Research groups who study how people react to robots, and schools that let an absent pupil attend through one, need a small walking humanoid with a screen for a face. It stands, crouches, steps, turns its head and gestures. Its screen shows the remote person, who must hear and see the room.

The buyer is a university laboratory that programs the robot itself. Every joint must therefore report its position, and any drive must come off with hand tools. One adult carries the robot between rooms. It works indoors, dry, on level hard floors, with an operator present.

This is a middle-priced product: cost matters, but ease of repair matters as much. The maker is a small robotics workshop with printers, machine tools, an electronics bench and hand assembly. It can call on suppliers of castings, mouldings, sheet metal, machined parts, printed polymers, rubber, springs and circuit boards.

| Target | Limit |
|---|---|
| Yearly volume | 20 |
| Standing height | 700 to 900 mm |
| Width, arms down | 300 mm at most |
| Mass | 4 kg at most |
| Load in each hand, arm outstretched | 0.1 kg |
| Crouch, held on both flat soles | 100 mm lower at least |
| Step on a level floor | 40 mm at least |
| Visible face | 80 x 45 mm at least |
| Standing and gesturing on one charge | 40 minutes at least |
| Supply on board | 25 V DC at most, charged without opening the robot |
| Emergency stop | usable without pushing the robot over; stays off until reset; the robot sinks and does not fall |

---

**What the legs must hold**

I size the legs for 4 kg plus 0.1 kg in each hand, so 4.2 kg or 41 N. The hard cases are the held crouch on two feet and the moment in each step when one foot carries everything.

**Keeping the soles flat**

| Leg | For | Against |
|---|---|---|
| Pitch servos at hip, knee and ankle | The sole can tilt fore and aft | One knee servo carries the whole bend |
| Two parallelograms, each with two servos | Soles stay flat by geometry; two servos share each bend | Cannot match a slope; paired servos must agree |

With 127 mm between pivots and a 60° bend, the lever is at most 127 × sin 60° = 110 mm. Half the weight then needs 20.6 N × 0.110 m = 2.27 N m. The strong servo stalls at 4.4 N m, and I rate it at a third of that, 1.47 N m. A single knee servo fails; a pair gives 2.93 N m. The floors are level, so I take the parallelograms. At 60° the pelvis has sunk 119 mm.

The controller calibrates each second servo against the first and trims it until both report equal load. Eight slanted springs, 5.4 N each in the straight leg (0.16 N/mm × 33.9 mm), take up backlash.

Feet centred under ankles 92 mm apart would leave 92 − 83 = 9 mm between them. I shift each foot 20 mm outward, which leaves 49 mm.

**One servo case throughout**

All 25 servos share a 40 x 20 x 40 mm double-shaft case and report angle, load and temperature. In most joints a U-bracket grips horn and idler disc, so the shaft is held at both ends. A shorter one grips the case, except in the leg links, which hold their servos themselves. Shoulder pitch and neck pan hang on the horn alone, which keeps them compact but puts most of the load on one bearing.

| Axis | Needed, N m | Rated, N m |
|---|---|---|
| Thigh, shin: crouch on two feet | 2.27 | 2.93 |
| Thigh, shin: one foot, 60° | 41.2 N × 0.110 m = 4.5 | 2.93; stall 8.8 |
| Hip roll, one foot, body leaning over it | about 1.35 at 3.6 kg and 1.6 at 4.2 kg, estimates | 1.47; stall 4.4 |
| Hip roll, one foot, pelvis level, for moments only | about 1.9 at 3.6 kg and 2.2 at 4.2 kg, estimates | 1.47; stall 4.4 |
| Ankle roll, weight at the sole's outer edge, for moments only | 41.2 N × 0.061 m = 2.5 | 1.47; stall 4.4 |
| Waist roll, body upright, one arm out | about 0.60, as at that shoulder | 1.47 |
| Shoulder, arm outstretched | about 0.60, estimate | 0.65 |
| Neck tilt | under 0.25 | 0.65 |

In the shoulder, the hand load takes 0.1 × 9.81 × 0.307 = 0.30 N m, and the arm's own weight about as much again. Elbow and arm twist have shorter levers. Hip yaw turns about a vertical axis and works mainly against inertia. These axes take the lighter 1.96 N m servo.

On one foot the pair also holds about 0.17 N m from the springs, which pull toward folding, and is within its rating only to about 32° from vertical. The gait therefore bends the leg about 25° and leans the body over the standing foot.

**A face that brings its own computer**

A separate display needs a computer, camera, speaker and radio, with more leads through the neck. A 120 x 62 x 9 mm phone contains all of these and its own cell, for 115 g. The head has a 91 x 54 mm window and a notch at each end of the phone, for charging and the power key. The window uncovers only the screen and would leave a camera beside it blind, so the head face has a slot of 10 x 46 mm, 2 mm from the window at the power key's end. A lens 1 mm wide and 3.2 mm behind the head's front, which sees 40° to each side, needs 0.5 + 3.2 × tan 40° = 3.2 mm round its middle. With 0.5 mm for the phone's play, the slot leaves 5 − 3.7 = 1.3 mm each way. I therefore buy a phone whose lens lies 6.5 to 8.5 mm from that end and at most 19 mm off the middle line.

**Stopping without a fall**

With 3.6 kg over mid-sole, a push at chest height tips the robot at 35.3 N × 68.5 / 630 = 3.8 N. A chest button alone is therefore a poor stop, even with a 2 N action. The operator carries a radio key fob; the button serves when the robot sits or is held. The fob signals continuously and 0.5 s of silence stops the robot, as a flat cell would otherwise disarm it unnoticed. The main switch is pressed upward from below.

Each stop cuts the servo rails and shorts them through 0.47 ohm, so the motors brake. The legs sink until spurs on the rear links meet rubber buffers at 62°, 2° beyond the controller's limit. I estimate 65 N on each buffer, still to be tested.

On one foot that topples the robot, even when only the fob's signal is lost. A stop must therefore first let the controller set the lifted foot down and centre the weight, before a separate timer cuts the rails and, if the main switch was pressed, only then the controller's own supply; that delay has to be worked out and tested.

**Materials at twenty sets a year**

Moulds and dies made for one piece would not pay for themselves, so I choose processes that need none.

| Pieces | Material | Process | What it asks of the shape |
|---|---|---|---|
| Servo and leg brackets, arm plates, chest frame | Aluminium 5052-H32, 2 mm; leg brackets 1.5 mm | Laser, bend where needed, powder coat | Inner bend radius equals thickness; screw holes masked |
| Leg links, feet, pelvis and strut blocks, backpack, lid, phone cradle | PETG | Filament printing | A flat face on the bed |
| Spine, chest, head, forearms, wrists, hands | PA12 | Nylon powder printing | A way out for loose powder |
| Pivot spacers, strut bushes | Aluminium 6061-T6 | Turning | Plain steps |
| Spring posts; axle nuts | Stainless 303; brass C360 | Turning | Round or hexagon bar |
| Leg springs | Stainless 304 | Coiling | Hooked ends |
| Soles; buffers; pads | Rubber; natural rubber; foam | Cut from sheet | Constant thickness |
| Controller board | FR4 | Board line | Parts on one face |

I buy the servos, 683 pivot bearings, shoulder screws, waist struts, phone, battery, switches and connectors. The four spring struts help return the waist to upright.

**Twenty-five leads and one battery**

A three-cell 11.1 V, 2 Ah battery feeds the servos directly, so no servo converter heats the backpack. With every servo stalled they draw 12 × 1.7 + 13 × 3 = 59.4 A. I split this over three rails with a 20 A fuse each, and give each lead its own 3 A fuse.

Each servo has one lead to the board. Leads from shin and ankle climb inside the rear links, cross the knee over an edge guard, and hang in a free loop behind the hip. Arm leads enter the backpack from the sides.

**Building and reopening it**

1. Centre and address the servos; fit bearings, buffers and inserts.
2. Join pelvis, hip yaw servos, spine and waist servo.
3. Build each leg on the bench, threading each lead before its servo is seated, then hang it from the hip.
4. Fit the chest frame with its servos, then the struts, shells and backpack.
5. Add arms, neck and head.
6. Fit the board, plug in the leads, lay in the battery and close the lid.
7. Calibrate the leg pairs and test the stops.

Servos are held by screws and connected by plugs. A leg comes off at the hip roll for bench work, once its leads are unplugged in the backpack and their ties on the spine are cut. The lid carries no wires.

**Against the brief**

| Target | Verdict |
|---|---|
| 20 a year | Met: no piece needs its own mould or die |
| Height | Met: 788 mm |
| Width | Met: 265 mm over the elbow screws |
| Mass | To be tested: 3.3 kg budget; the pieces may come to 3.6 kg |
| 0.1 kg in each hand | To be tested: the shoulder has about 8% to spare, and the fingers are fixed, so the load must be hung or strapped on |
| Crouch | Met on travel: 119 mm; torque suffices only if neither servo of a pair carries more than 1.47 / 2.27 = 65% of the load, to be tested |
| Step | To be tested: gait planned at 50 mm; near 4 kg the hip roll passes its rating on one foot, so a further lean or a shorter time on that foot has to be worked out |
| Visible face | Met: 91 x 54 mm |
| Seeing and hearing the room | Seeing met with a phone whose lens lies behind the slot as specified; hearing to be tested |
| 40 minutes | To be tested: 2 Ah at about 2 A, less reserve, gives about 50 |
| Supply | Met: 12.6 V at full charge, socket outside |
| Joint feedback; drives removable | Met: all 25 servos report their angle, and only screws and plugs hold them |
| Programmed by the laboratory | Open: the board's Nano RP2040 Connect takes the buyer's code, but the interface to gait and servos has to be defined |
| Carried by one adult | Met on mass, at about 3.6 kg; a grip clear of the folding legs has to be worked out, as the model has no handle |
| Turning the head, gesturing | Met: the neck turns 80° each way, and each arm has four driven axes |
| Stop | Reset met, as the rails stay off until the user confirms on the face; use without a push rests on the key fob's radio link, to be tested; sinking on two feet to be tested; missed on one foot, where it topples |
| Cost | Not costed: parts and assembly hours have to be priced before release |

I accept these weak spots, except the second:

- Without holding brakes, the robot sags when unpowered.
- The electrical braking needs the battery. Unplugging it while the robot stands drops the legs and overloads their bearings, so the robot must crouch first. The brake switches must become relay contacts that close without power, at the cost of some coil current. It has to be worked out how they open before a rail comes on, as 12.6 / 0.47 = 27 A would flow otherwise, and how they close while the sinking servos still feed the coils.
- Arm twist limits the elbow to between 83° and 100°.
- Nothing is sealed.

**It can still topple or drop**

The model that follows has neither the delayed stop nor the relay brakes yet. Both hold up release, because the robot can fall without them.

design.py (build123d, millimetres) builds the pieces and their assembly, and ends with product, the parts list, where each made piece names the folder of its shop programs. Part 1 of 3:

FILE: design.py
"""A 790 mm biped of 25 double-shaft bus servos on 21 axes, with a phone for a face."""

import math
from collections import defaultdict
from functools import cache

from build123d import *


# ---------------------------------------------------------------- fasteners and fits
M2, M25, M3 = 2.0, 2.5, 3.0
M2_CLEAR, M25_CLEAR, M3_CLEAR = 2.2, 3.0, 3.2  # in the prints
M2_FIT, M25_FIT, M3_FIT = 2.1, 2.7, 3.1  # in the sheet metal, masked from the coat: the screws centre a bracket on its horn and clock it within 0.4 degrees
TAPPING, PILOT, PILOT_DEPTH, BOSS_D = 2.9, 2.3, 9.5, 7.0  # thread-forming screws in the prints
INSERT_D, INSERT_L = 3.5, 4.0  # the standard hole for a heat-set insert M2.5, whose knurl is 0.4 larger and melts into it
NUT_AF, NUT_H, M3_NUT_AF, M3_NUT_H = 5.0, 2.0, 5.5, 2.4
PLAY, PUSH_PLAY = 0.3, 0.2  # a side, round what is slid or pushed into a print
FORK_PLAY = 0.3  # a bent U is this much wider than what it straddles; its screws draw the cheeks in
LEAD_IN = 0.4
WALL = 2.0  # of all shells

# ---------------------------------------------------------------- servo: standard double-shaft case
SERVO_W, SERVO_H, SERVO_NOSE, SERVO_TAIL, SERVO_EDGE = 20.0, 40.0, 10.0, 30.0, 0.8
SPLINE_D, SERVO_BOSS_D, SHAFT_PLAY = 5.9, 10.5, 0.05
HORN_D, HORN_T, HORN_SPAN, HORN_PCD, HORN_SOCKET = 20.0, 2.7, 50.0, 14.0, 2.2
MOUNT_X, MOUNT_DEPTH = 19.0, 6.0  # shaft to the centre of the four M2 holes in each end of the case
PORT_W, PORT_H, PORT_DEPTH, PORT_X, PORT_Z = 4.0, 8.0, 2.5, 27.0, -14.0  # a keyed socket in the tail and one in each flank
SERVO_SPEED, SERVO_DUTY = 333, 1 / 3  # deg/s without load; the rated share of the stall torque
# Stall in N m and A at 11.1 V, and the case's grams. What carries the body takes the stronger servo in the same case
LIGHT_SERVO, STRONG_SERVO = (1.96, 1.7, 55), (4.4, 3.0, 59)
SERVO_KINDS = {"Servo": LIGHT_SERVO, "Roll servo": STRONG_SERVO, "Leg servo": STRONG_SERVO}
BATTERY_VOLTS = 11.1

# ---------------------------------------------------------------- servo brackets
SHEET = 2.0  # all bends have one thickness as their inner radius
BRACKET_W, LEG_HOLE, WEB_HOLE, GRID = 20.0, 8.0, 5.0, 10.0
LONG_SPAN, LONG_BACK = HORN_SPAN + FORK_PLAY + 2 * SHEET, 28.5
SHORT_SPAN, SHORT_BACK = SERVO_H + FORK_PLAY + 2 * SHEET, 16.5
SHORT_REACH = MOUNT_X + SHORT_BACK  # shaft to the back of a short bracket on the servo's tail
HORN_R = HORN_PCD / 2
DIAGONAL = HORN_R * math.cos(math.radians(45))
SLANT = 45  # twist and yaw brackets stand this far round on their horns


def corners(u, v):
    return [(a * u, b * v) for a in (1, -1) for b in (1, -1)]


HORN_CROSS = [(HORN_R, 0), (0, HORN_R), (-HORN_R, 0), (0, -HORN_R)]
HORN_PAIR = HORN_CROSS[1::2]
CASE_TRIO = HORN_PAIR + HORN_CROSS[:1]  # the case's holes that lie clear of the horn
HORN_EXTRA = corners(DIAGONAL, DIAGONAL)[:2]
WEB_INNER = corners(DIAGONAL, DIAGONAL)  # (across, along the web); takes a horn
WEB_OUTER = corners(DIAGONAL, 1.5 * GRID)
WEB_TAPPED = corners(GRID / 2, GRID)  # screws set in these from within are the bracket's studs
WEB_WIDE = [(0, s * 12.0) for s in (1, -1)]  # near the short bracket's bends, for the waist's fore-and-aft moment

# ---------------------------------------------------------------- leg parallelograms
LEG_SHEET = 1.5
LEG_SPAN, LEG_BACK = HORN_SPAN + FORK_PLAY + 2 * LEG_SHEET, 26.5
LINK_L, LINK_PITCH, LUG_OFFSET = 127.0, 21.0, 4.5  # pivot to pivot; front to rear servo shaft; lug off the link's middle
PIVOT_U, PIVOT_V, EAR_R = 19.0, LINK_PITCH + LUG_OFFSET, 4.0  # the small pivot on a leg bracket, from the servo shaft
REAR_Y = 5.5
FRONT_Y = REAR_Y - LINK_PITCH
LEG_HOLES = [(REAR_Y + j * GRID, (i - 1.5) * GRID) for j in (-1, 0, 1) for i in range(4)]
LINK_WALL, LUG_R, LUG_T, LUG_RUN = 1.6, 5.0, 5.0, 8.0
SOCKET_W = SERVO_H + 2 * PUSH_PLAY
LINK_W, LINK_FACE, LINK_BACK = SOCKET_W + 2 * LINK_WALL, 11.3, 10.0
LINK_START, LINK_END, LINK_EDGE, LINK_LIP = 8.0, 126.0, 0.8, 1.0
LINK_FLOOR = LINK_WALL - LINK_FACE
LEG_RANGE, STOP_ANGLE = 60, 62  # the controller's limit, and where the rear link's spurs meet the front link's buffers
BUFFER, BUFFER_AT, BUFFER_TILT, BUFFER_Z = (12.0, 8.0, 8.0), (96.0, 6.2), 25, 15.9  # its face stands square to the links' sliding, 31.8 mm a radian
BUFFER_SLOPE = math.tan(math.radians(BUFFER_TILT))
SEAT_LEDGE, SEAT_BACK = 3.0, 5.0  # under and behind the buffer
SPUR_W, SPUR_TIP, SPUR_FOOT, SPUR_BRIDGE, SPUR_GABLE = 6.4, 1.5, 12.0, 6.0, 6.0
FRONT_BAR, REAR_BAR, PIER_T = (42.5, 4.4), (74.5, 1.0), 2.5  # round bars that guide a lead from link to link
GUIDE_X, GUIDE_Z, GUIDE_T, GUIDE_W, GUIDE_SLIT = 107.0, 11.0, 2.0, 5.2, 1.6  # rib with an eye for the leads before the knee
GUIDE_SILL, GUIDE_EAVES, GUIDE_TOP = 1.5, 5.0, 8.0
EXIT_X, EXIT_L, LINK_TIE_X, LINK_TIE_Z = 45.5, 13.0, 35.2, 13.8  # where leads leave the rear link by its back, and are tied
GUARD_L, GUARD_T, GUARD_REACH = 30.0, 0.8, 4.0  # edge trim behind the knee
OVAL_X, OVAL_L, OVAL_W = 68.0, 80.0, 20.0
BEARING_BORE, BEARING_D, BEARING_W, BEARING_INNER, BEARING_OUTER = 3.0, 7.0, 3.0, 4.3, 5.7  # 683
BEARING_SEAT = 7.1  # reamed, with room for the glue
SPACER_D, SPACER_L, SPACER_NOSE_D, SPACER_NOSE_L = 7.0, (HORN_SPAN - LINK_W) / 2, 4.2, 0.5
AXLE_D, AXLE_L, AXLE_THREAD_L, AXLE_HEAD = 2.98, 8.0, 4.0, (5.0, 2.0)  # shoulder screw 3 x 8 with an M2 thread
AXLE_NUT_NOSE, AXLE_NUT_L, AXLE_NUT_RECESS = 2.3, 4.8, 0.8
POST_X, POST_D, POST_L, POST_BORE, POST_HOLE_L = 86.0, 5.5, 6.0, 2.6, 6.0
POST_GROOVE_D, POST_GROOVE_W, EDGE_BREAK = 3.8, 1.2, 0.2
SPRING_D, SPRING_WIRE, SPRING_COILS, SPRING_FREE, SPRING_OUT = 8.0, 0.7, 34, 38.0, 26.0

# ---------------------------------------------------------------- feet
FOOT_X, FOOT_W, FOOT_L, FOOT_H, FOOT_R, FOOT_EDGE = 66.0, 83.0, 138.0, 20.0, 15.0, 0.6
FOOT_DECK, FOOT_RIB, FOOT_CELLS, FOOT_PAD_L = 2.0, 1.2, (3, 5), 44.0
SOLE_T, SOLE_INSET = 1.0, 0.5

# ---------------------------------------------------------------- heights and offsets of the axes
HIP_X, LEG_X, SHOULDER_X, ARM_Y = 46.0, 55.0, 103.5, -10.0
FOOT_TOP = SOLE_T + FOOT_H
ANKLE_Z = FOOT_TOP + LONG_BACK
SEGMENT = 2 * LEG_BACK + LINK_L - PIVOT_U  # web to web of one parallelogram
KNEE_Z = ANKLE_Z + SHORT_BACK + SEGMENT
HIP_Z = KNEE_Z + SEGMENT + SHORT_BACK
YAW_Z = HIP_Z + LONG_BACK + LONG_SPAN / 2
WAIST_Z, SHOULDER_Z, PAN_Z = 584.5, 630.0, 650.0
TILT_Z = PAN_Z + HORN_SPAN / 2 + SHORT_REACH
TWIST_Z = SHOULDER_Z - SHORT_REACH - LONG_SPAN / 2
ELBOW_DROP, PLATE_END, PLATE_R = 45.5, 14.0, 3.0
ELBOW_Z = TWIST_Z - ELBOW_DROP
ELBOW_RANGE, ELBOW_SQUARE, ELBOW_TWISTED = 100, 90, 83  # the controller's limits: twisted in, untwisted and twisted out

# ---------------------------------------------------------------- spine, pelvis and waist struts
SPINE_BOTTOM, SPINE_WAIST, SPINE_TOP, SPINE_D, SPINE_EDGE = 439.0, 508.0, 560.0, 31.0, 2.5
SPINE_TOP_W, SPINE_BOTTOM_W = 40.0, 60.0
SLOT_W, SLOT_L, SLOT_Z, SLOT_EDGE = 11.0, 62.0, 508.5, 1.0
WING_R, WING_BLEND = 4.75, 8.0
PELVIS_W, PELVIS_TOP, PELVIS_SCREWS = 2 * (HIP_X - SHORT_REACH), 474.0, (446.0, 460.0)
LEAD_HOLE, PLUG_WAY = 5.0, (6.5, 11.0, 1.5)  # a way for a lead, and one that passes its JST XH plug
TIE_LOOP, TIE_T, TIE_W, TIE_HEAD, TIE_BAR = (10.0, 7.5, 1.5), 1.0, 2.5, 4.0, 3.5  # cable tie round a bar and the leads on it
SPINE_TIE_X, SPINE_TIE_Z = 13.2, 496.0
STRUT_FOOT, STRUT_HEAD = (33.3, 521.0), (41.0, 600.0)
STRUT_L = math.dist(STRUT_FOOT, STRUT_HEAD)
EYE_D, EYE_T, EYE_HOLE, EYE_PLAY = 9.3, 5.0, 4.8, 0.3
STRUT_Y = SPINE_D / 2 + (EYE_T + EYE_PLAY) / 2
BARREL_D, BARREL_MOUTH, BARREL_NECK, BEAD_D, BEAD_AT, BEAD_H = 16.5, 12.5, 7.5, 17.5, 14.0, 2.5
PLUNGER_D, PLUNGER_NECK, PLUNGER_L = 14.4, 6.0, 30.0
STRUT_CLOSED, STRUT_OPEN = 70.0, 90.0  # between the eyes; the waist's roll takes 72.3 to 86
BUSH_D, BUSH_L = 4.7, EYE_T + EYE_PLAY
BLOCK_IN, BLOCK_SCREW_X, BLOCK_SCREW_Y, BLOCK_H, BLOCK_R = 29.0, 34.0, 9.0, 10.0, 4.5

# ---------------------------------------------------------------- chest
CHEST_W, CHEST_FRONT, CHEST_REAR, CHEST_BOTTOM, CHEST_TOP, CHEST_R = 141.0, -38.0, 40.0, 573.5, 664.0, 15.0
CHEST_CHIN_W, CHEST_CHIN_R = 61.5, 25.0
CHEST_SPLIT, CHEST_MOUTH = CHEST_REAR - CHEST_R, (106.0, 60.0)
LIP_T, LIP_H, LIP_PLAY = 1.2, 1.5, 0.2
PACK_BOLTS = [(s * 19.0, 623.5) for s in (1, -1)]  # hold backpack and chest back to the frame
CHEST_SCREWS = [(s * 45.0, 651.0) for s in (1, -1)]  # hold the chest shell too; they lie behind the battery
PITCH_X = SHOULDER_X - LONG_BACK - HORN_SPAN / 2
FRAME_Z, FRAME_Y = WAIST_Z + LONG_BACK, ARM_Y + SHORT_REACH  # underside of the base, front of the back
FRAME_BASE_W, FRAME_NOSE, FRAME_W, FRAME_R = 92.0, -21.0, 130.0, 1.0
FRAME_STEPS, FRAME_SHOULDER_W = (619.0, 642.0, 659.0, 665.0), 100.0
FRAME_WINDOW, FRAME_WINDOW_AT = (19.0, 22.0, 3.0), (22.0, 640.0)
DUCT_W, DUCT_H, DUCT_Z = 76.0, 7.0, 633.0  # the leads' way from chest to backpack
BUTTON_D, BUTTON_H, BUTTON_FACE_D, BUTTON_CAP_D, BUTTON_RIM_H = 17.0, 4.5, 10.0, 13.5, 1.5
BUTTON_THREAD, BUTTON_L, BUTTON_TAG, BUTTON_NUT_AF, BUTTON_NUT_H = 12.0, 12.0, (0.6, 2.8, 4.0), 14.0, 2.0  # for the standard 12 mm panel hole

# ---------------------------------------------------------------- backpack
PACK_W, PACK_BOTTOM, PACK_TOP, PACK_D, PACK_EDGE = 140.0, 556.0, 675.0, 32.0, 0.8
PACK_FLOOR, PACK_RIM = CHEST_REAR + WALL, CHEST_REAR + PACK_D - WALL
PACK_Z, PACK_H = (PACK_BOTTOM + PACK_TOP) / 2, PACK_TOP - PACK_BOTTOM
LID_SCREW_Z = (585.0, PACK_TOP - 5)
LID_SCREWS = [(s * (PACK_W / 2 - 5), z) for s in (1, -1) for z in LID_SCREW_Z]
BOARD_W, BOARD_H, BOARD_T, BOARD_R, BOARD_Z, BOARD_LIFT = 120.0, 68.0, 1.6, 2.0, 594.0, 4.0
BOARD_Y = PACK_FLOOR + BOARD_LIFT
BOARD_NOTCH = (8.6, 16.0)  # in both lower corners, for the main switch and the charge socket
BOARD_HOLES = [(s * (BOARD_W / 2 - 4.5), v) for s in (1, -1) for v in (BOARD_H / 2 - 4.5, -12.0)]
SOCKET_PITCH, SOCKET_ROW, SOCKET_H = 7.0, 27.0, 7.0  # JST XH, three ways
UPPER_SOCKETS = [((i - 6.5) * SOCKET_PITCH, SOCKET_ROW) for i in range(11)]
LEG_SOCKETS = {s: [(-s * (i + 0.75) * SOCKET_PITCH, -SOCKET_ROW) for i in range(7)] for s in (1, -1)}
STOP_SOCKET, CHARGE_SOCKET, SWITCH_SOCKET, XH_PITCH = (-55.0, 16.0), (-47.0, -15.5), (55.5, 2.0), 2.5
BATTERY, BAY_Z, BAY_RIB, BED_T, HEAD_SINK = (116.0, 34.0, 22.0), 655.5, 1.6, 1.6, 1.0
BED_Y = PACK_FLOOR + BED_T
BATTERY_Y = (BED_Y + PACK_RIM - BATTERY[2]) / 2
PAD_T, PAD_SQUEEZE, BATTERY_PAD, BATTERY_PAD_T = 2.0, 0.6, (110.0, 29.0), 3.0  # foam; the battery's two leave it 2.5 mm to swell
INLET, COUPLER, COUPLER_PITCH, COUPLER_HOLE, COUPLER_HEEL = (41.0, -12.0), (15.5, 8.2, 30.0), 7.2, 2.7, 2.0  # XT60, mated; the middle of its pins on the board
PANEL_X, PANEL_Y = 58.0, 57.0  # main switch and charge socket, in the underside: a finger presses upward, which can't tip the robot
ROCKER_BODY, ROCKER_BEZEL, ROCKER_TAG, ROCKER_PITCH = (13.4, 8.4, 11.0), (15.0, 10.5, 2.0), (0.6, 3.7, 6.0), 5.0  # for the standard 13.6 x 8.8 cut-out
ROCKER_KEY, ROCKER_BARB = (11.0, 7.0, 1.0, 2.5), (0.6, 4.0, 4.0)
JACK_THREAD, JACK_FLANGE, JACK_TAIL, JACK_BORE, JACK_L, JACK_NUT_AF = 8.0, (10.0, 2.0), (6.5, 13.0), 5.6, 8.0, 11.0  # for the standard 5.5 x 2.1 plug
LEG_PORT, ARM_PORT, PORT_Y = 40.0, 10.0, 59.0
PACK_TIE_X, PACK_TIE_Y, ANCHOR_W = 64.7, 63.0, 7.4
VENT_W, VENT_L, VENT_PITCH, VENTS = 2.5, 18.0, 6.0, 6

# ---------------------------------------------------------------- leads
LEAD_D, POWER_D, LEAD_PITCH, BEND = 1.3, 4.2, 1.4, 3.4  # pitch side by side, bend in diameters; the flat leads, 3.9 wide, are drawn by their thickness
LEAD_AMPS = 3  # of a 22 AWG lead and its contacts, and of the fuse before each
TIER_Y = (62.0, 65.0, 66.5)  # layers of leads over the board
LEG_LOOP_Y, HIP_LOOP_Y, ARM_LOOP_Z, NECK_LOOP_Z = 50.0, 32.0, 564.0, 700.0  # how far the slack hangs out

# ---------------------------------------------------------------- head
HEAD_W, HEAD_H, HEAD_Z, HEAD_FRONT, HEAD_D, HEAD_R = 140.0, 98.0, 738.5, -56.5, 68.0, 15.0
CROWN_SLOPE, JAW_SLOPE = 5, 16
HEAD_SPLIT, HEAD_REAR = HEAD_FRONT + HEAD_R, HEAD_FRONT + HEAD_D
WINDOW_W, WINDOW_H, WINDOW_R, BEZEL_T = 91.0, 54.0, 5.0, 2.2
LENS_SLOT, LENS_X = (10.0, 46.0), 52.5  # for the phone's camera, beside the screen at the power key's end
NOTCH_H, NOTCH_D, NOTCH_R, NOTCH_Y = 25.0, 9.5, 3.0, -49.0
NECK_W, NECK_FRONT, NECK_TOP, NECK_R = 58.0, -45.5, 708.0, 4.0
PHONE_W, PHONE_H, PHONE_T, PHONE_R, PHONE_PLAY, PHONE_EDGE = 120.0, 62.0, 9.0, 8.0, 0.5, 1.5
PHONE_USB, PHONE_KEY = (2.6, 8.4, 6.5), (2.0, 10.0, 0.3)  # socket in one end and power key on the other, behind the head's notches
PHONE_Y = HEAD_FRONT + BEZEL_T
CRADLE_Y, CRADLE_T, CRADLE_W, CRADLE_H = PHONE_Y + PHONE_T + PAD_T - PAD_SQUEEZE, 3.0, 110.0, 85.0
CRADLE_SEAT, CRADLE_WINDOW, PHONE_PAD = (42.0, 20.0), (56.0, 32.0), (100.0, 50.0)
FACE_SCREWS = [(x, HEAD_Z + z) for x, z in corners(49.0, 37.5)]
SKULL_SCREWS = [(x, HEAD_Z + 9 + z) for x, z in corners(42.0, 18.0)]

# ---------------------------------------------------------------- forearm and hand
FOREARM_L, FOREARM_TOP, FOREARM_END, FOREARM_EDGE = 101.0, (54.5, 48.0, 9.0), (33.0, 27.0, 6.0), 0.8
FOREARM_HEEL, FOREARM_LID = 1.9, 3.0  # the outer rear edge is this many times rounder
WRIST_X, WRIST_TOP, WRIST_END, WRIST_STEPS = 9.2, (31.0, 24.0, 5.0), (21.0, 31.0, 6.0), (5.5, 11.0, 16.5)
SPIGOT, SPIGOT_L, WRIST_SCREW_Z, WRIST_FLOOR = (24.0, 20.0, 5.0), 10.0, 5.0, 4.0
HAND_Y, KEY = -2.0, (8.0, 18.0, 3.0)
PALM = [(0.0, 9.3, 14.8), (18.0, 9.4, 18.0), (34.0, 9.2, 20.2), (39.0, 8.6, 20.0)]  # drop, half thickness, half breadth
FINGER_D, KNUCKLE = 7.8, 53.0
FINGERS = [(1.0, -15.0, 72.0), (4.4, -5.0, 75.0), (4.2, 5.0, 74.0), (0.6, 15.0, 70.0)]  # out, back, drop of the tip
THUMB_D, THUMB_ROOT, THUMB_TIP, THUMB_JOINT = 8.6, (-0.5, -9.0, -11.0), (-15.0, -31.0, -39.0), 21.0
THUMB_NICHE, NICHE_DROP, NICHE_FLOOR = (16.0, 10.5), 18.0, 3.5  # the arched recess from which the thumb stands out
PALM_SEAM, PALM_EDGE = 0.6, 2.0

X, Y, Z = Vector(1, 0, 0), Vector(0, 1, 0), Vector(0, 0, 1)
LOW, HIGH = (Align.CENTER, Align.CENTER, Align.MIN), (Align.CENTER, Align.CENTER, Align.MAX)


def across(y):
    """The plane of x and z at y; it extrudes toward the front."""
    return Plane.XZ.offset(-y)


def drill(plane, points, d, depth, both=False, mode=Mode.SUBTRACT):
    """Round holes, or bosses, from a plane of the piece in hand."""
    with BuildSketch(plane) as rounds:
        with Locations(*points):
            Circle(d / 2)
    extrude(rounds.sketch, amount=depth, both=both, mode=mode)


def bosses(plane, points, height, d=BOSS_D):
    drill(plane, points, d, height, mode=Mode.ADD)


def rounded(plane, w, h, r, at=(0, 0), rim=0):
    """A rectangle with round corners, or its rim alone."""
    with BuildSketch(plane) as outline:
        with Locations(at):
            RectangleRounded(w, h, r)
            if rim:
                RectangleRounded(w - 2 * rim, h - 2 * rim, r - rim, mode=Mode.SUBTRACT)
    return outline.sketch


def tie_band(plane, play=0.0):
    """The band of a cable tie, or with play the tunnel for it."""
    (w, h, r), t = TIE_LOOP, TIE_T + play
    extrude(rounded(plane, w + 2 * t, h + 2 * t, r + t, rim=t), amount=TIE_W / 2 + play, both=True, mode=Mode.SUBTRACT if play else Mode.ADD)


TIE_RISE = TIE_LOOP[1] / 2 - TIE_BAR  # from the bar's face to the middle of the loop
SPINE_TIES = [Plane((s * SPINE_TIE_X, SPINE_D / 2 + TIE_RISE, SPINE_TIE_Z), x_dir=X * s, z_dir=Z * s) for s in (1, -1)]
PACK_TIES = [Plane((s * PACK_TIE_X, PACK_TIE_Y + TIE_RISE, SHOULDER_Z), x_dir=Z, z_dir=-X) for s in (1, -1)]
LINK_TIES = [Plane((LINK_TIE_X, LINK_FLOOR - TIE_LOOP[1] / 2, s * LINK_TIE_Z), x_dir=Z * s, z_dir=X * s) for s in (1, -1)]


# ================================================================ servo and brackets
@cache
def make_servo_case():
    """Shaft along z, tail toward +x."""
    with BuildPart() as case:
        with Locations(((SERVO_TAIL - SERVO_NOSE) / 2, 0)):
            Box(SERVO_NOSE + SERVO_TAIL, SERVO_W, SERVO_H)
        fillet(case.edges().filter_by(Axis.Z), SERVO_EDGE)
        chamfer([e for k in (0, -1) for e in case.faces().sort_by(Axis.Z)[k].edges()], LEAD_IN)
        Cylinder(SERVO_BOSS_D / 2, HORN_SPAN - 2 * (HORN_T + SHAFT_PLAY))
        with Locations((SERVO_TAIL, 0, PORT_Z)):
            Box(2 * PORT_DEPTH, PORT_W, PORT_H, mode=Mode.SUBTRACT)
        with Locations(*[(PORT_X, s * SERVO_W / 2, PORT_Z) for s in (1, -1)]):
            Box(PORT_W, 2 * PORT_DEPTH, PORT_H, mode=Mode.SUBTRACT)
        Hole(SPLINE_D / 2 + SHAFT_PLAY)
        for s in (1, -1):
            drill(Plane.XY.offset(s * SERVO_H / 2), [(MOUNT_X + u, v) for u, v in HORN_CROSS], M2, -s * MOUNT_DEPTH)
    return case.part


@cache
def make_servo_output():
    """Horn at +z and idler disc at -z."""
    with BuildPart() as output:
        Cylinder(SPLINE_D / 2, HORN_SPAN)
        for s in (1, -1):
            face = Plane.XY.offset(s * HORN_SPAN / 2)
            bosses(face, [(0, 0)], -s * HORN_T, HORN_D)
            chamfer(output.faces().sort_by(Axis.Z)[0 if s < 0 else -1].outer_wire().edges(), LEAD_IN)
            drill(face, HORN_CROSS, M3, -s * HORN_T)
            drill(face, [(0, 0)], HORN_SOCKET, -s * HORN_T)
    return output.part


def channel(span, back, t):
    """The section of a bent U whose web lies at +x; the cheek's outline trims its legs."""
    with BuildSketch(Plane.XZ) as section:
        RectangleRounded(2 * back, span, 2 * t)
        RectangleRounded(2 * (back - t), span - 2 * t, t, mode=Mode.SUBTRACT)
    return section.sketch


def bracket_cheek(end, holes, d):
    """A servo bracket's leg, from its round tip to x = end."""
    with BuildSketch() as cheek:
        Circle(BRACKET_W / 2)
        Rectangle(end, BRACKET_W, align=(Align.MIN, Align.CENTER))
        Circle(LEG_HOLE / 2, mode=Mode.SUBTRACT)
        with Locations(*holes):
            Circle(d / 2, mode=Mode.SUBTRACT)
    return cheek.sketch


@cache
def make_long_bracket():
    with BuildPart() as bracket:
        extrude(channel(LONG_SPAN, LONG_BACK, SHEET), amount=BRACKET_W, both=True)
        extrude(bracket_cheek(LONG_BACK, HORN_CROSS + HORN_EXTRA, M3_FIT), amount=LONG_SPAN, both=True, mode=Mode.INTERSECT)
        drill(Plane.YZ, WEB_INNER + WEB_OUTER, M3_FIT, LONG_BACK)
        drill(Plane.YZ, [(0, 0)], WEB_HOLE, LONG_BACK)
    return bracket.part


@cache
def make_short_bracket():
    with BuildPart() as bracket:
        extrude(channel(SHORT_SPAN, SHORT_BACK, SHEET), amount=BRACKET_W, both=True)
        extrude(bracket_cheek(SHORT_BACK, HORN_CROSS, M2_FIT), amount=SHORT_SPAN, both=True, mode=Mode.INTERSECT)
        drill(Plane.YZ, WEB_INNER + WEB_WIDE, M3_FIT, SHORT_BACK)
        drill(Plane.YZ, WEB_TAPPED, M25, SHORT_BACK)
        drill(Plane.YZ, [(0, 0)], WEB_HOLE, SHORT_BACK)
    return bracket.part


def leg_cheek(end):
    """A leg bracket's side: a large ear for a servo horn, a small one for a link's pivot."""
    big = BRACKET_W / 2
    lean = math.atan2(PIVOT_V, PIVOT_U) + math.acos((big - EAR_R) / math.hypot(PIVOT_U, PIVOT_V))
    u, v = math.cos(lean), math.sin(lean)
    with BuildSketch() as cheek:
        Polygon((0, -big), (end, -big), (end, PIVOT_V), (PIVOT_U, PIVOT_V), (PIVOT_U + EAR_R * u, PIVOT_V + EAR_R * v), (big * u, big * v), align=None)
        Circle(big)
        Circle(LEG_HOLE / 2, mode=Mode.SUBTRACT)
        with Locations(*HORN_CROSS):
            Circle(M3_FIT / 2, mode=Mode.SUBTRACT)
        with Locations((PIVOT_U, PIVOT_V)):
            Circle(EAR_R)
            Circle(M3_FIT / 2, mode=Mode.SUBTRACT)
        with Locations((PIVOT_U, -LUG_OFFSET)):  # spare hole
            Circle(M25_FIT / 2, mode=Mode.SUBTRACT)
    return cheek.sketch


@cache
def make_leg_bracket():
    """One piece for hip, ankle and both halves of the knee."""
    with BuildPart() as bracket:
        extrude(channel(LEG_SPAN, LEG_BACK, LEG_SHEET), amount=LEG_SPAN, both=True)
        extrude(leg_cheek(LEG_BACK), amount=LEG_SPAN, both=True, mode=Mode.INTERSECT)
        drill(Plane.YZ, LEG_HOLES, M25_FIT, LEG_BACK)
    return bracket.part


# About the middle between the twist and elbow servos
PLATE_HOLES = [(u, v + ELBOW_DROP / 2) for u, v in WEB_TAPPED] + [(v, u - ELBOW_DROP / 2) for u, v in WEB_TAPPED]


@cache
def make_arm_plate():
    """An upturned T behind the upper arm, which joins the twist servo to the elbow servo."""
    with BuildPart() as plate:
        with BuildSketch() as outline:
            with Locations((0, -ELBOW_DROP / 2)):
                Rectangle(BRACKET_W, ELBOW_DROP + PLATE_END, align=(Align.CENTER, Align.MIN))
                Rectangle(2 * PLATE_END + 2 * SHEET, BRACKET_W)
            fillet(outline.vertices(), PLATE_R - 0.5)
        extrude(amount=SHEET)
        drill(Plane.XY, PLATE_HOLES, M25_FIT, SHEET)
    return plate.part


# ================================================================ legs
def link_channel(bar, wall_end):
    """What front and rear links share: servo shaft along z at the origin, lugs toward +x, plain face at -y as far as wall_end."""
    lug, half = (LINK_L, -LUG_OFFSET), LINK_W / 2
    socket_end, mouth = SERVO_TAIL + PLAY, SOCKET_W / 2 + LEAD_IN
    with BuildPart() as link:
        with BuildSketch():
            Polygon((LINK_START, LINK_LIP - LINK_FACE), (LINK_START + LINK_LIP, -LINK_FACE), (LINK_END, -LINK_FACE), (LINK_L + LUG_R * 0.6, -LUG_OFFSET - LUG_R * 0.6),
                    (LINK_L + LUG_R * 0.6, -LUG_OFFSET + LUG_R * 0.6), (LINK_L - LUG_RUN, LINK_BACK), (LINK_START, LINK_BACK), align=None)
            with Locations(lug):
                Circle(LUG_R)
        extrude(amount=half, both=True)
        chamfer(link.faces().sort_by(Axis.Y)[0].edges().filter_by(Axis.X), LINK_EDGE / 2)
        with Locations((wall_end, 0, 0)):  # the gap between the lugs
            Box(2 * LUG_RUN, 2 * LINK_W, LINK_W - 2 * LUG_T, align=(Align.MIN, Align.CENTER, Align.CENTER), mode=Mode.SUBTRACT)
        with BuildSketch(Plane.YZ):  # socket for the standard servo case, with a flared mouth
            flank = [(-SERVO_W / 2, SOCKET_W / 2), (LINK_BACK - LEAD_IN, SOCKET_W / 2), (LINK_BACK, mouth)]
            Polygon(*[(y, -z) for y, z in flank], *reversed(flank), align=None)
        extrude(amount=socket_end, mode=Mode.SUBTRACT)
        with BuildSketch(across(LINK_BACK)):  # hollow on the side that faces the other link: a lane on each side of the oval
            with Locations((socket_end + 2 * LINK_WALL, 0)):
                Rectangle(LINK_L - LUG_RUN - socket_end - 2 * LINK_WALL, SOCKET_W, align=(Align.MIN, Align.CENTER))
            with Locations((LINK_L, 0)):
                Rectangle(3 * LUG_RUN, LINK_W - 2 * LUG_T)
            with Locations((OVAL_X, 0)):
                Ellipse(OVAL_L / 2 + LINK_WALL, OVAL_W / 2 + LINK_WALL, mode=Mode.SUBTRACT)
        extrude(amount=LINK_BACK - LINK_FLOOR, mode=Mode.SUBTRACT)
        with Locations(*[(socket_end, -PLUG_WAY[0] / 2, s * PORT_Z) for s in (1, -1)]):  # notches that pass the servo's plug
            Box(2 * LEAD_HOLE, LINK_W, PLUG_WAY[1], align=(Align.CENTER, Align.MIN, Align.CENTER), mode=Mode.SUBTRACT)
        drill(Plane.XY, [(POST_X, 0), bar], BOSS_D, SOCKET_W / 2, both=True, mode=Mode.ADD)  # bars over the lanes, for the spring posts and the lead
        for s in (1, -1):
            side = Plane.XY.offset(s * half)
            drill(side, [(POST_X, 0)], INSERT_D, -s * POST_HOLE_L)
            drill(side, [lug], BEARING_SEAT, -s * BEARING_W)
            drill(side, [lug], BEARING_OUTER, -s * LUG_T)
            drill(side, [(MOUNT_X + u, v) for u, v in CASE_TRIO], M2_CLEAR, -s * LINK_WALL)
    return link.part


def oval_window():
    """The last cut in a link, through all that crosses its middle."""
    with BuildSketch(across(LINK_BACK)) as oval:
        with Locations((OVAL_X, 0)):
            Ellipse(OVAL_L / 2, OVAL_W / 2)
    extrude(oval.sketch, amount=LINK_W, mode=Mode.SUBTRACT)


def on_buffer(along, up):
    """A point of the front link, measured from the middle of a buffer's face."""
    return Vector(BUFFER_AT) + Vector(along, up).rotate(Axis.Z, -BUFFER_TILT)


def on_stop(point):
    """The point of the rear link that meets this point of the front link when the leg is folded onto its stop."""
    return Vector(LINK_L, -LUG_OFFSET) + Vector(-PIVOT_U, PIVOT_V).rotate(Axis.Z, -STOP_ANGLE) - point


@cache
def make_leg_link():
    """The front link of thigh and shin, whose servo lies at the knee."""
    (length, height, width), channel = BUFFER, link_channel(FRONT_BAR, LINK_END)
    ledge, corner, top = on_buffer(length - SEAT_LEDGE, -height / 2), on_buffer(length, -height / 2), on_buffer(length, height / 2)
    with BuildPart() as link:
        add(channel)
        for s in (1, -1):
            cheek = Plane.XY.offset(s * SOCKET_W / 2)
            with BuildSketch(cheek):  # pier that shortens the bar's span for printing
                with Locations(FRONT_BAR):
                    Rectangle(BOSS_D, FRONT_BAR[1] - LINK_FLOOR, align=(Align.CENTER, Align.MAX))
            extrude(amount=-s * PIER_T)
            with BuildSketch(cheek):  # seat for a buffer
                Polygon((ledge.X - (ledge.Y - LINK_FLOOR) * BUFFER_SLOPE, LINK_FLOOR), (top.X + SEAT_BACK, LINK_FLOOR), (top.X + SEAT_BACK, top.Y), top, corner, ledge, align=None)
            extrude(amount=s * (BUFFER_Z - width / 2 - LEAD_IN - SOCKET_W / 2))
        oval_window()
    return link.part


@cache
def make_rear_leg_link():
    """Its lugs lie at the knee, where its face stops short of the pivot to leave the leads a way of 9 mm or more."""
    channel = link_channel(REAR_BAR, LINK_L - LUG_RUN)
    tip = on_stop(on_buffer(0, -BUFFER[1] / 2))
    root = tip.X - (tip.Y - LINK_BACK) * BUFFER_SLOPE
    eye = [(GUIDE_SILL, GUIDE_W / 2), (GUIDE_EAVES, GUIDE_W / 2), (GUIDE_EAVES + (GUIDE_W - GUIDE_SLIT) / 2, GUIDE_SLIT / 2), (GUIDE_TOP, GUIDE_SLIT / 2)]
    with BuildPart() as link:
        add(channel)
        with BuildSketch(Plane.YZ.offset(root)):  # a bridge over each lane, gabled to print without supports
            eaves, half = LINK_BACK - SPUR_BRIDGE - SPUR_GABLE, SOCKET_W / 2
            gable = [(LINK_BACK, half), (eaves, half), (eaves + SPUR_GABLE, half - SPUR_GABLE), (eaves - WALL, half - 2 * SPUR_GABLE - WALL)]
            Polygon(*gable, *[(y, -z) for y, z in reversed(gable)], align=None)
        extrude(amount=SPUR_FOOT)
        for s, tie in zip((1, -1), LINK_TIES):
            with BuildSketch(Plane.XY.offset(s * BUFFER_Z)):  # the spur on it, which runs in the front link's lane
                Polygon((root, LINK_BACK), (root + SPUR_FOOT, LINK_BACK), (tip.X + SPUR_TIP, tip.Y), tip, align=None)
            extrude(amount=SPUR_W / 2, both=True)
            with BuildSketch(Plane.YZ.offset(GUIDE_X)):  # the flat leads slip edgewise through a slit into the eye, which leads them between the axle nuts
                with Locations((LINK_FLOOR, s * GUIDE_Z)):
                    Rectangle(GUIDE_TOP - LINK_FLOOR, GUIDE_W + 2 * WALL, align=(Align.MIN, Align.CENTER))
                with Locations((0, s * GUIDE_Z)):
                    Polygon(*[(y, -z) for y, z in eye], *reversed(eye), align=None, mode=Mode.SUBTRACT)
            extrude(amount=GUIDE_T / 2, both=True)
            with BuildSketch(Plane.XY.offset(s * GUIDE_Z)):  # its round sill
                with Locations((GUIDE_X, GUIDE_SILL - BOSS_D / 2)):
                    Circle(BOSS_D / 2)
                    Rectangle(BOSS_D, GUIDE_SILL - BOSS_D / 2 - LINK_FLOOR, align=(Align.CENTER, Align.MAX))
            extrude(amount=GUIDE_W / 2, both=True)
            extrude(rounded(across(LINK_FLOOR), EXIT_L, PLUG_WAY[0], PLUG_WAY[2], (EXIT_X, s * PORT_Z)), amount=LINK_WALL, mode=Mode.SUBTRACT)
            tie_band(tie, PLAY)
        oval_window()
    return link.part


@cache
def make_leg_buffer():
    """Natural rubber, 60 Shore A, about 23 N/mm."""
    with BuildPart() as buffer:
        Box(*BUFFER, align=(Align.MIN, Align.CENTER, Align.MIN))
    return buffer.part


def turned(profile):
    """The half section of a round piece, from (radius, z) corners."""
    with BuildSketch(Plane.XZ) as section:
        with BuildLine():
            Polyline(*profile, close=True)
        make_face()
    return section.sketch


@cache
def make_pivot_spacer():
    """A sleeve on the axle between ear and bearing; its nose bears on the inner ring alone."""
    r, bore, nose, c = SPACER_D / 2, M3_FIT / 2, SPACER_L - SPACER_NOSE_L, EDGE_BREAK
    with BuildPart() as spacer:
        revolve(turned([(bore, 0), (r, 0), (r, nose - c), (r - c, nose), (SPACER_NOSE_D / 2, nose), (SPACER_NOSE_D / 2, SPACER_L), (bore, SPACER_L)]), Axis.Z)
    return spacer.part


@cache
def make_axle_nut():
    """Held by a spanner between the lugs. Its nose, at z = 0, clamps inner ring, spacer and ear on the axle, whose shoulder ends in the recess."""
    with BuildPart() as nut:
        with BuildSketch(Plane.XY.offset(AXLE_NUT_NOSE)):
            RegularPolygon(NUT_AF / 2, 6, major_radius=False)
        extrude(amount=AXLE_NUT_L - AXLE_NUT_NOSE)
        bosses(Plane.XY, [(0, 0)], AXLE_NUT_NOSE, SPACER_NOSE_D)
        drill(Plane.XY, [(0, 0)], M2, AXLE_NUT_L)
        drill(Plane.XY, [(0, 0)], M3_FIT, AXLE_NUT_RECESS)
    return nut.part


@cache
def make_edge_guard():
    """Grips the rear edge, at y = 0, of the knee's two webs, where the leads pass."""
    with BuildPart() as guard:
        with BuildSketch(Plane.YZ) as section:
            with Locations((-GUARD_REACH, 0)):
                Rectangle(GUARD_REACH + GUARD_T, 2 * (LEG_SHEET + GUARD_T), align=(Align.MIN, Align.CENTER))
                fillet(section.vertices().group_by(Axis.X)[-1], GUARD_T)
                Rectangle(GUARD_REACH, 2 * LEG_SHEET, align=(Align.MIN, Align.CENTER), mode=Mode.SUBTRACT)
        extrude(amount=GUARD_L / 2, both=True)
    return guard.part


@cache
def make_spring_post():
    """A grooved sleeve for a spring's hook, screwed to the link's side at z = 0."""
    r, bore, neck, c = POST_D / 2, POST_BORE / 2, POST_GROOVE_D / 2, EDGE_BREAK
    z0, z1 = (SPRING_OUT - LINK_W / 2 + s * POST_GROOVE_W / 2 for s in (-1, 1))
    with BuildPart() as post:
        revolve(turned([(bore, 0), (r, 0), (r, z0), (neck, z0), (neck, z1), (r, z1), (r, POST_L - c), (r - c, POST_L), (bore, POST_L)]), Axis.Z)
    return post.part


SPRING_SPAN = math.hypot(LINK_PITCH, 2 * POST_X - LINK_L + PIVOT_U)
SPRING_FITTED = round(SPRING_SPAN + POST_GROOVE_D + SPRING_WIRE, 1)  # the hooks lie in the posts' grooves


@cache
def make_leg_spring():
    """Stretched as in the straight leg, where it takes up the servos' backlash and helps to lift the foot; it still pulls 11 degrees past the leg's stop."""
    with BuildPart() as spring:
        Cylinder(SPRING_D / 2, SPRING_FITTED, align=LOW)
        Hole(SPRING_D / 2 - SPRING_WIRE)
    return spring.part


@cache
def make_foot():
    """Top at z = 0; turned end for end it is the other foot."""
    ankle, (nx, ny) = HIP_X - FOOT_X, FOOT_CELLS
    with BuildPart() as foot:
        extrude(rounded(Plane.XY, FOOT_W, FOOT_L, FOOT_R), amount=-FOOT_H)
        chamfer(foot.faces().sort_by(Axis.Z)[-1].edges(), FOOT_EDGE)
        with BuildSketch(Plane.XY.offset(-FOOT_DECK)):  # ribbed hollow
            RectangleRounded(FOOT_W - 2 * WALL, FOOT_L - 2 * WALL, FOOT_R - WALL)
            with GridLocations(FOOT_W / nx, 0, nx - 1, 1):
                Rectangle(FOOT_RIB, FOOT_L, mode=Mode.SUBTRACT)
            with GridLocations(0, FOOT_L / ny, 1, ny - 1):
                Rectangle(FOOT_W, FOOT_RIB, mode=Mode.SUBTRACT)
        extrude(amount=-FOOT_H, mode=Mode.SUBTRACT)
        extrude(rounded(Plane.XY, BRACKET_W, FOOT_PAD_L, BOSS_D / 2, (ankle, 0)), amount=-PILOT_DEPTH)
        drill(Plane.XY, [(ankle + u, v) for u, v in WEB_OUTER], PILOT, -PILOT_DEPTH)
    return foot.part


@cache
def make_sole():
    with BuildPart() as sole:
        extrude(rounded(Plane.XY, FOOT_W - 2 * SOLE_INSET, FOOT_L - 2 * SOLE_INSET, FOOT_R - SOLE_INSET), amount=SOLE_T)
    return sole.part


# ================================================================ pelvis, spine and waist
@cache
def make_pelvis_block():
    """The bridge between the two hip yaw servos."""
    with BuildPart() as block:
        with Locations((0, 0, SPINE_BOTTOM)):
            Box(PELVIS_W, BRACKET_W, PELVIS_TOP - SPINE_BOTTOM, align=LOW)
        chamfer(block.faces().sort_by(Axis.Z)[-1].edges(), 2 * LEAD_IN)
        drill(Plane.YZ, [(u, YAW_Z + v) for u, v in WEB_INNER], PILOT, PELVIS_W, both=True)
        drill(Plane.XZ, [(0, z) for z in PELVIS_SCREWS], PILOT, BRACKET_W, both=True)
    return block.part


@cache
def make_spine():
    top, foot, (wing_x, wing_z) = SPINE_TOP_W / 2, SPINE_BOTTOM_W / 2, STRUT_FOOT
    seat, gap = WAIST_Z - SHORT_REACH, BRACKET_W + 2 * PLAY
    with BuildPart() as wings:
        with BuildSketch(Plane.XZ) as outline:
            with Locations((0, wing_z)):
                Rectangle(SPINE_TOP_W - 2 * PLAY, 2 * (WING_R + WING_BLEND + PLAY))
                SlotCenterToCenter(2 * wing_x, 2 * WING_R)
            fillet([v for v in outline.vertices() if abs(abs(v.Y - wing_z) - WING_R) < 0.01 and abs(v.X) < top], WING_BLEND)
        extrude(amount=SPINE_D / 2 - EYE_PLAY, both=True)
        bosses(across(SPINE_D / 2), [(s * wing_x, wing_z) for s in (1, -1)], SPINE_D, EYE_D - 2 * LEAD_IN)
    with BuildPart() as spine:
        with BuildSketch(Plane.XZ) as outline:
            Polygon((foot, SPINE_BOTTOM), (top, SPINE_WAIST), (top, SPINE_TOP), (-top, SPINE_TOP), (-top, SPINE_WAIST), (-foot, SPINE_BOTTOM), align=None)
            fillet(outline.vertices().group_by(Axis.Y)[1], SPINE_BOTTOM_W)
            fillet(outline.vertices().group_by(Axis.Y)[0] + outline.vertices().group_by(Axis.Y)[-1], SPINE_EDGE + LEAD_IN)
        extrude(amount=SPINE_D / 2, both=True)
        fillet([e for k in (0, -1) for e in spine.faces().sort_by(Axis.Y)[k].edges()], SPINE_EDGE)
        add(wings.part)
        with BuildSketch(Plane.XZ):
            with Locations((0, SLOT_Z)):
                SlotOverall(SLOT_L, SLOT_W, rotation=90)
        extrude(amount=SPINE_D, both=True, mode=Mode.SUBTRACT)
        fillet([e for k in (0, -1) for f in spine.faces().group_by(Axis.Y)[k] for w in f.inner_wires() for e in w.edges()], SLOT_EDGE)
        drill(Plane.XZ, [(s * wing_x, wing_z) for s in (1, -1)], PILOT, SPINE_D, both=True)
        with Locations((0, 0, seat)):  # channel for the waist bracket
            Box(gap, 2 * SPINE_D, SPINE_D, align=LOW, mode=Mode.SUBTRACT)
        drill(Plane.XY.offset(seat), WEB_INNER + WEB_WIDE, PILOT, SHEET - PILOT_DEPTH - 0.5)
        with Locations((0, SPINE_D / 2, seat + SHEET)):  # notch for the waist servo's lead
            Box(SPINE_BOTTOM_W, 2 * LEAD_HOLE, SPINE_D, align=(Align.MAX, Align.CENTER, Align.MIN), mode=Mode.SUBTRACT)
        for plane in SPINE_TIES:  # tunnels for the ties of the legs' leads
            tie_band(plane, PLAY)
        with Locations((0, 0, PELVIS_TOP)):  # fork over the pelvis block and the yaw brackets
            Box(2 * SPINE_BOTTOM_W, gap, SPINE_BOTTOM_W, align=HIGH, mode=Mode.SUBTRACT)
        with Locations(*[(s * (PELVIS_W / 2 - PLAY + foot / 2), 0, YAW_Z + SHORT_SPAN / 2 + PLAY) for s in (1, -1)]):
            Box(foot, gap, SPINE_BOTTOM_W, align=HIGH, mode=Mode.SUBTRACT)
        drill(Plane.XZ, [(0, z) for z in PELVIS_SCREWS], M3_CLEAR, -SPINE_D)
        for s in (1, -1):  # windows for the yaw servos' leads
            extrude(rounded(Plane.XZ, *PLUG_WAY, (s * (HIP_X - PORT_X), YAW_Z - PORT_Z)), amount=-SPINE_D, mode=Mode.SUBTRACT)
    return spine.part


def strut_eye(z, neck):
    """The flat eye of a strut at height z, with its neck."""
    with BuildSketch(Plane.XZ) as eye:
        with Locations((0, z)):
            Circle(EYE_D / 2)
            with Locations((0, neck / 2)):
                Rectangle(EYE_D, abs(neck))
            Circle(EYE_HOLE / 2, mode=Mode.SUBTRACT)
    return eye.sketch

@cache
def make_strut_plunger():
    """The moving half of a model-car spring strut: lower eye at the origin."""
    with BuildPart() as plunger:
        with Locations((0, 0, PLUNGER_NECK)):
            Cylinder(PLUNGER_D / 2, PLUNGER_L, align=LOW)
        chamfer(plunger.edges().filter_by(GeomType.CIRCLE), LEAD_IN)
        extrude(strut_eye(0, PLUNGER_NECK), amount=EYE_T / 2, both=True)
    return plunger.part


@cache
def make_strut_barrel():
    r, bead, bore, top = BARREL_D / 2, BEAD_D / 2, PLUNGER_D / 2 + SHAFT_PLAY, STRUT_L - BARREL_NECK
    deep = PLUNGER_NECK + PLUNGER_L + STRUT_L - STRUT_CLOSED
    with BuildPart() as barrel:
        revolve(turned([(bore, BARREL_MOUTH), (r, BARREL_MOUTH), (r, BEAD_AT), (bead, BEAD_AT + LEAD_IN), (bead, BEAD_AT + BEAD_H - LEAD_IN), (r, BEAD_AT + BEAD_H),
                        (r, top - 1), (r - 1, top), (0, top), (0, deep), (bore, deep)]), Axis.Z)
        extrude(strut_eye(STRUT_L, -BARREL_NECK), amount=EYE_T / 2, both=True)
    return barrel.part


@cache
def make_strut_bush():
    r, c = BUSH_D / 2, EDGE_BREAK
    with BuildPart() as bush:
        revolve(turned([(M3 / 2, 0), (r, 0), (r, BUSH_L - c), (r - c, BUSH_L), (M3 / 2, BUSH_L)]), Axis.Z)
    return bush.part


@cache
def make_strut_block():
    """Hangs under the chest frame and carries the upper eyes of two struts."""
    x, z = STRUT_HEAD
    with BuildPart() as block:
        with BuildSketch(Plane.XZ):
            Polygon((BLOCK_IN, FRAME_Z), (BLOCK_IN, FRAME_Z - BLOCK_H), (x - BLOCK_R, z), (x + BLOCK_R, z), (x + BLOCK_R, FRAME_Z), align=None)
            with Locations(STRUT_HEAD):
                Circle(BLOCK_R)
        extrude(amount=SPINE_D / 2, both=True)
        drill(Plane.XZ, [STRUT_HEAD], PILOT, SPINE_D, both=True)
        drill(Plane.XY.offset(FRAME_Z), [(BLOCK_SCREW_X, s * BLOCK_SCREW_Y) for s in (1, -1)], PILOT, -2 * BLOCK_H)
    return block.part


# ================================================================ chest
FRAME_SERVO_HOLES = [(s * PITCH_X + v, SHOULDER_Z + u) for s in (1, -1) for u, v in WEB_TAPPED] + [(u, PAN_Z + v) for u, v in WEB_TAPPED]
BLOCK_SCREWS = corners(BLOCK_SCREW_X, BLOCK_SCREW_Y)


def frame_back(start):
    """The upright of the chest frame in x and z, from z = start."""
    low, wide, high, top = FRAME_STEPS
    half = [(FRAME_BASE_W / 2, start), (FRAME_BASE_W / 2, low), (FRAME_W / 2, low), (FRAME_W / 2, wide), (FRAME_SHOULDER_W / 2, high), (BRACKET_W / 2, high), (BRACKET_W / 2, top)]
    with BuildSketch() as back:
        Polygon(*half, *[(-x, z) for x, z in reversed(half)], align=None)
        fillet([v for v in back.vertices() if v.Y > start + 0.01], FRAME_R)
        with Locations(*[(s * FRAME_WINDOW_AT[0], FRAME_WINDOW_AT[1]) for s in (1, -1)]):
            RectangleRounded(*FRAME_WINDOW, mode=Mode.SUBTRACT)
        for points, d in ((FRAME_SERVO_HOLES + PACK_BOLTS, M25_FIT), (CHEST_SCREWS, M3_CLEAR)):
            with Locations(*points):
                Circle(d / 2, mode=Mode.SUBTRACT)
    return back.sketch


def frame_base(end):
    """The base of the chest frame in x and y, up to y = end."""
    with BuildSketch() as base:
        with Locations((0, FRAME_NOSE)):
            Rectangle(FRAME_BASE_W, end - FRAME_NOSE, align=(Align.CENTER, Align.MIN))
        fillet(base.vertices().group_by(Axis.Y)[0], PLATE_R)
        for points, d in ((WEB_OUTER, M3_FIT), (BLOCK_SCREWS, M3_CLEAR)):
            with Locations(*points):
                Circle(d / 2, mode=Mode.SUBTRACT)
    return base.sketch


@cache
def make_chest_frame():
    """An angle on the waist bracket that carries the shoulder and neck servos."""
    bend = (FRAME_Y - SHEET, FRAME_Z + 2 * SHEET)
    base, back = Plane.XY.offset(FRAME_Z) * frame_base(bend[0]), across(FRAME_Y + SHEET) * frame_back(bend[1])
    with BuildPart() as frame:
        with BuildSketch(Plane.YZ):
            with Locations(bend):
                Circle(2 * SHEET)
                Circle(SHEET, mode=Mode.SUBTRACT)
                Rectangle(2 * SHEET, 2 * SHEET, align=(Align.MIN, Align.MAX), mode=Mode.INTERSECT)
        extrude(amount=FRAME_BASE_W / 2, both=True)
        extrude(base, amount=SHEET, dir=Z)
        extrude(back, amount=SHEET, dir=-Y)
    return frame.part


@cache
def chest_form(inset):
    """The chest's skin, or what lies inset within it."""
    chin, reach = CHEST_CHIN_W / 2, CHEST_TOP - CHEST_BOTTOM + CHEST_R
    with BuildPart() as form:
        with Locations((0, (CHEST_FRONT + CHEST_REAR) / 2, CHEST_TOP - inset)):
            Box(CHEST_W - 2 * inset, CHEST_REAR - CHEST_FRONT - 2 * inset, 2 * reach, align=HIGH)
        fillet(form.edges(), CHEST_R - inset)
        with BuildSketch(Plane.XZ) as flanks:
            Polygon((chin, CHEST_BOTTOM), (chin + reach, CHEST_BOTTOM + reach), (-chin - reach, CHEST_BOTTOM + reach), (-chin, CHEST_BOTTOM), align=None)
            fillet(flanks.vertices().group_by(Axis.Y)[0], CHEST_CHIN_R)
            if inset:
                offset(amount=-inset, kind=Kind.INTERSECTION)
        extrude(amount=CHEST_W, both=True, mode=Mode.INTERSECT)
    return form.part


@cache
def chest_openings():
    """Slots for the three servos, and the mouth for the waist and its struts."""
    start, gap = ARM_Y - SERVO_NOSE - PLAY, SERVO_W + 2 * PLAY
    rearward = (Align.CENTER, Align.MIN, Align.CENTER)
    with BuildPart() as openings:
        with Locations(*[(s * CHEST_W / 2, start, SHOULDER_Z) for s in (1, -1)]):
            Box(gap, FRAME_Y + PLAY - start, gap, align=rearward)
        with Locations((0, start, CHEST_TOP)):
            Box(gap, FRAME_Y + SHEET + PLUG_WAY[0] - start, gap, align=rearward)
        extrude(rounded(Plane.XY.offset(FRAME_Z), *CHEST_MOUTH, BLOCK_R), amount=-CHEST_W)
    return openings.part


@cache
def make_chest_shell():
    skin, room, openings = chest_form(0), chest_form(WALL), chest_openings()
    with BuildPart() as shell:
        add(skin)
        add(room, mode=Mode.SUBTRACT)
        split(bisect_by=across(CHEST_SPLIT), keep=Keep.TOP)
        add(openings, mode=Mode.SUBTRACT)
        bosses(across(FRAME_Y), CHEST_SCREWS, FRAME_Y - CHEST_FRONT - WALL * 0.9, BOSS_D - 1)
        drill(across(FRAME_Y), CHEST_SCREWS, PILOT, PILOT_DEPTH + HEAD_SINK)
        drill(across(CHEST_FRONT), [(0, SHOULDER_Z)], BUTTON_THREAD + PLAY, -WALL)
    return shell.part


@cache
def make_chest_back():
    skin, room, openings = chest_form(0), chest_form(WALL), chest_openings()
    lip_outer, lip_inner, band = chest_form(WALL + LIP_PLAY), chest_form(WALL + LIP_PLAY + LIP_T), chest_form(WALL / 2)
    with BuildPart() as lip:
        for form, y, depth in ((lip_outer, CHEST_SPLIT, LIP_H), (band, CHEST_SPLIT, -LIP_H)):
            extrude(section(form, across(y), mode=Mode.PRIVATE), amount=depth, dir=-Y)
        extrude(section(lip_inner, across(CHEST_SPLIT), mode=Mode.PRIVATE), amount=2 * LIP_H, both=True, mode=Mode.SUBTRACT)
    with BuildPart() as back:
        add(skin)
        add(room, mode=Mode.SUBTRACT)
        split(bisect_by=across(CHEST_SPLIT), keep=Keep.BOTTOM)
        add(lip.part)
        add(openings, mode=Mode.SUBTRACT)
        bosses(across(CHEST_REAR - WALL * 0.9), CHEST_SCREWS + PACK_BOLTS, CHEST_REAR - WALL * 0.9 - FRAME_Y - SHEET)
        drill(across(CHEST_REAR), CHEST_SCREWS + PACK_BOLTS, M3_CLEAR, CHEST_R)
        extrude(rounded(across(CHEST_REAR), DUCT_W, DUCT_H, PLATE_R, (0, DUCT_Z)), amount=2 * WALL, mode=Mode.SUBTRACT)
    return back.part


@cache
def make_stop_button():
    """The panel's face lies at z = 0."""
    r, body, (t, w, h) = BUTTON_D / 2, BUTTON_THREAD / 2, BUTTON_TAG
    with BuildPart() as button:
        revolve(turned([(0, -BUTTON_L), (body, -BUTTON_L), (body, 0), (r, 0), (r, BUTTON_RIM_H), (r - 1, BUTTON_RIM_H + 1), (BUTTON_CAP_D / 2, BUTTON_RIM_H + 1),
                        (BUTTON_CAP_D / 2, BUTTON_H - 1), (BUTTON_FACE_D / 2, BUTTON_H), (0, BUTTON_H)]), Axis.Z)
        with Locations(*[(s * body / 2, 0, -BUTTON_L) for s in (1, -1)]):
            Box(t, w, h, align=HIGH)
    return button.part


@cache
def make_nut(thread=M25, af=NUT_AF, h=NUT_H):
    with BuildPart() as nut:
        with BuildSketch():
            RegularPolygon(af / 2, 6, major_radius=False)
            Circle(thread / 2, mode=Mode.SUBTRACT)
        extrude(amount=h)
    return nut.part


# ================================================================ backpack
def on_board(u, v):
    """Where a point of the board lies in x and z; its parts face the lid."""
    return -u, BOARD_Z + v
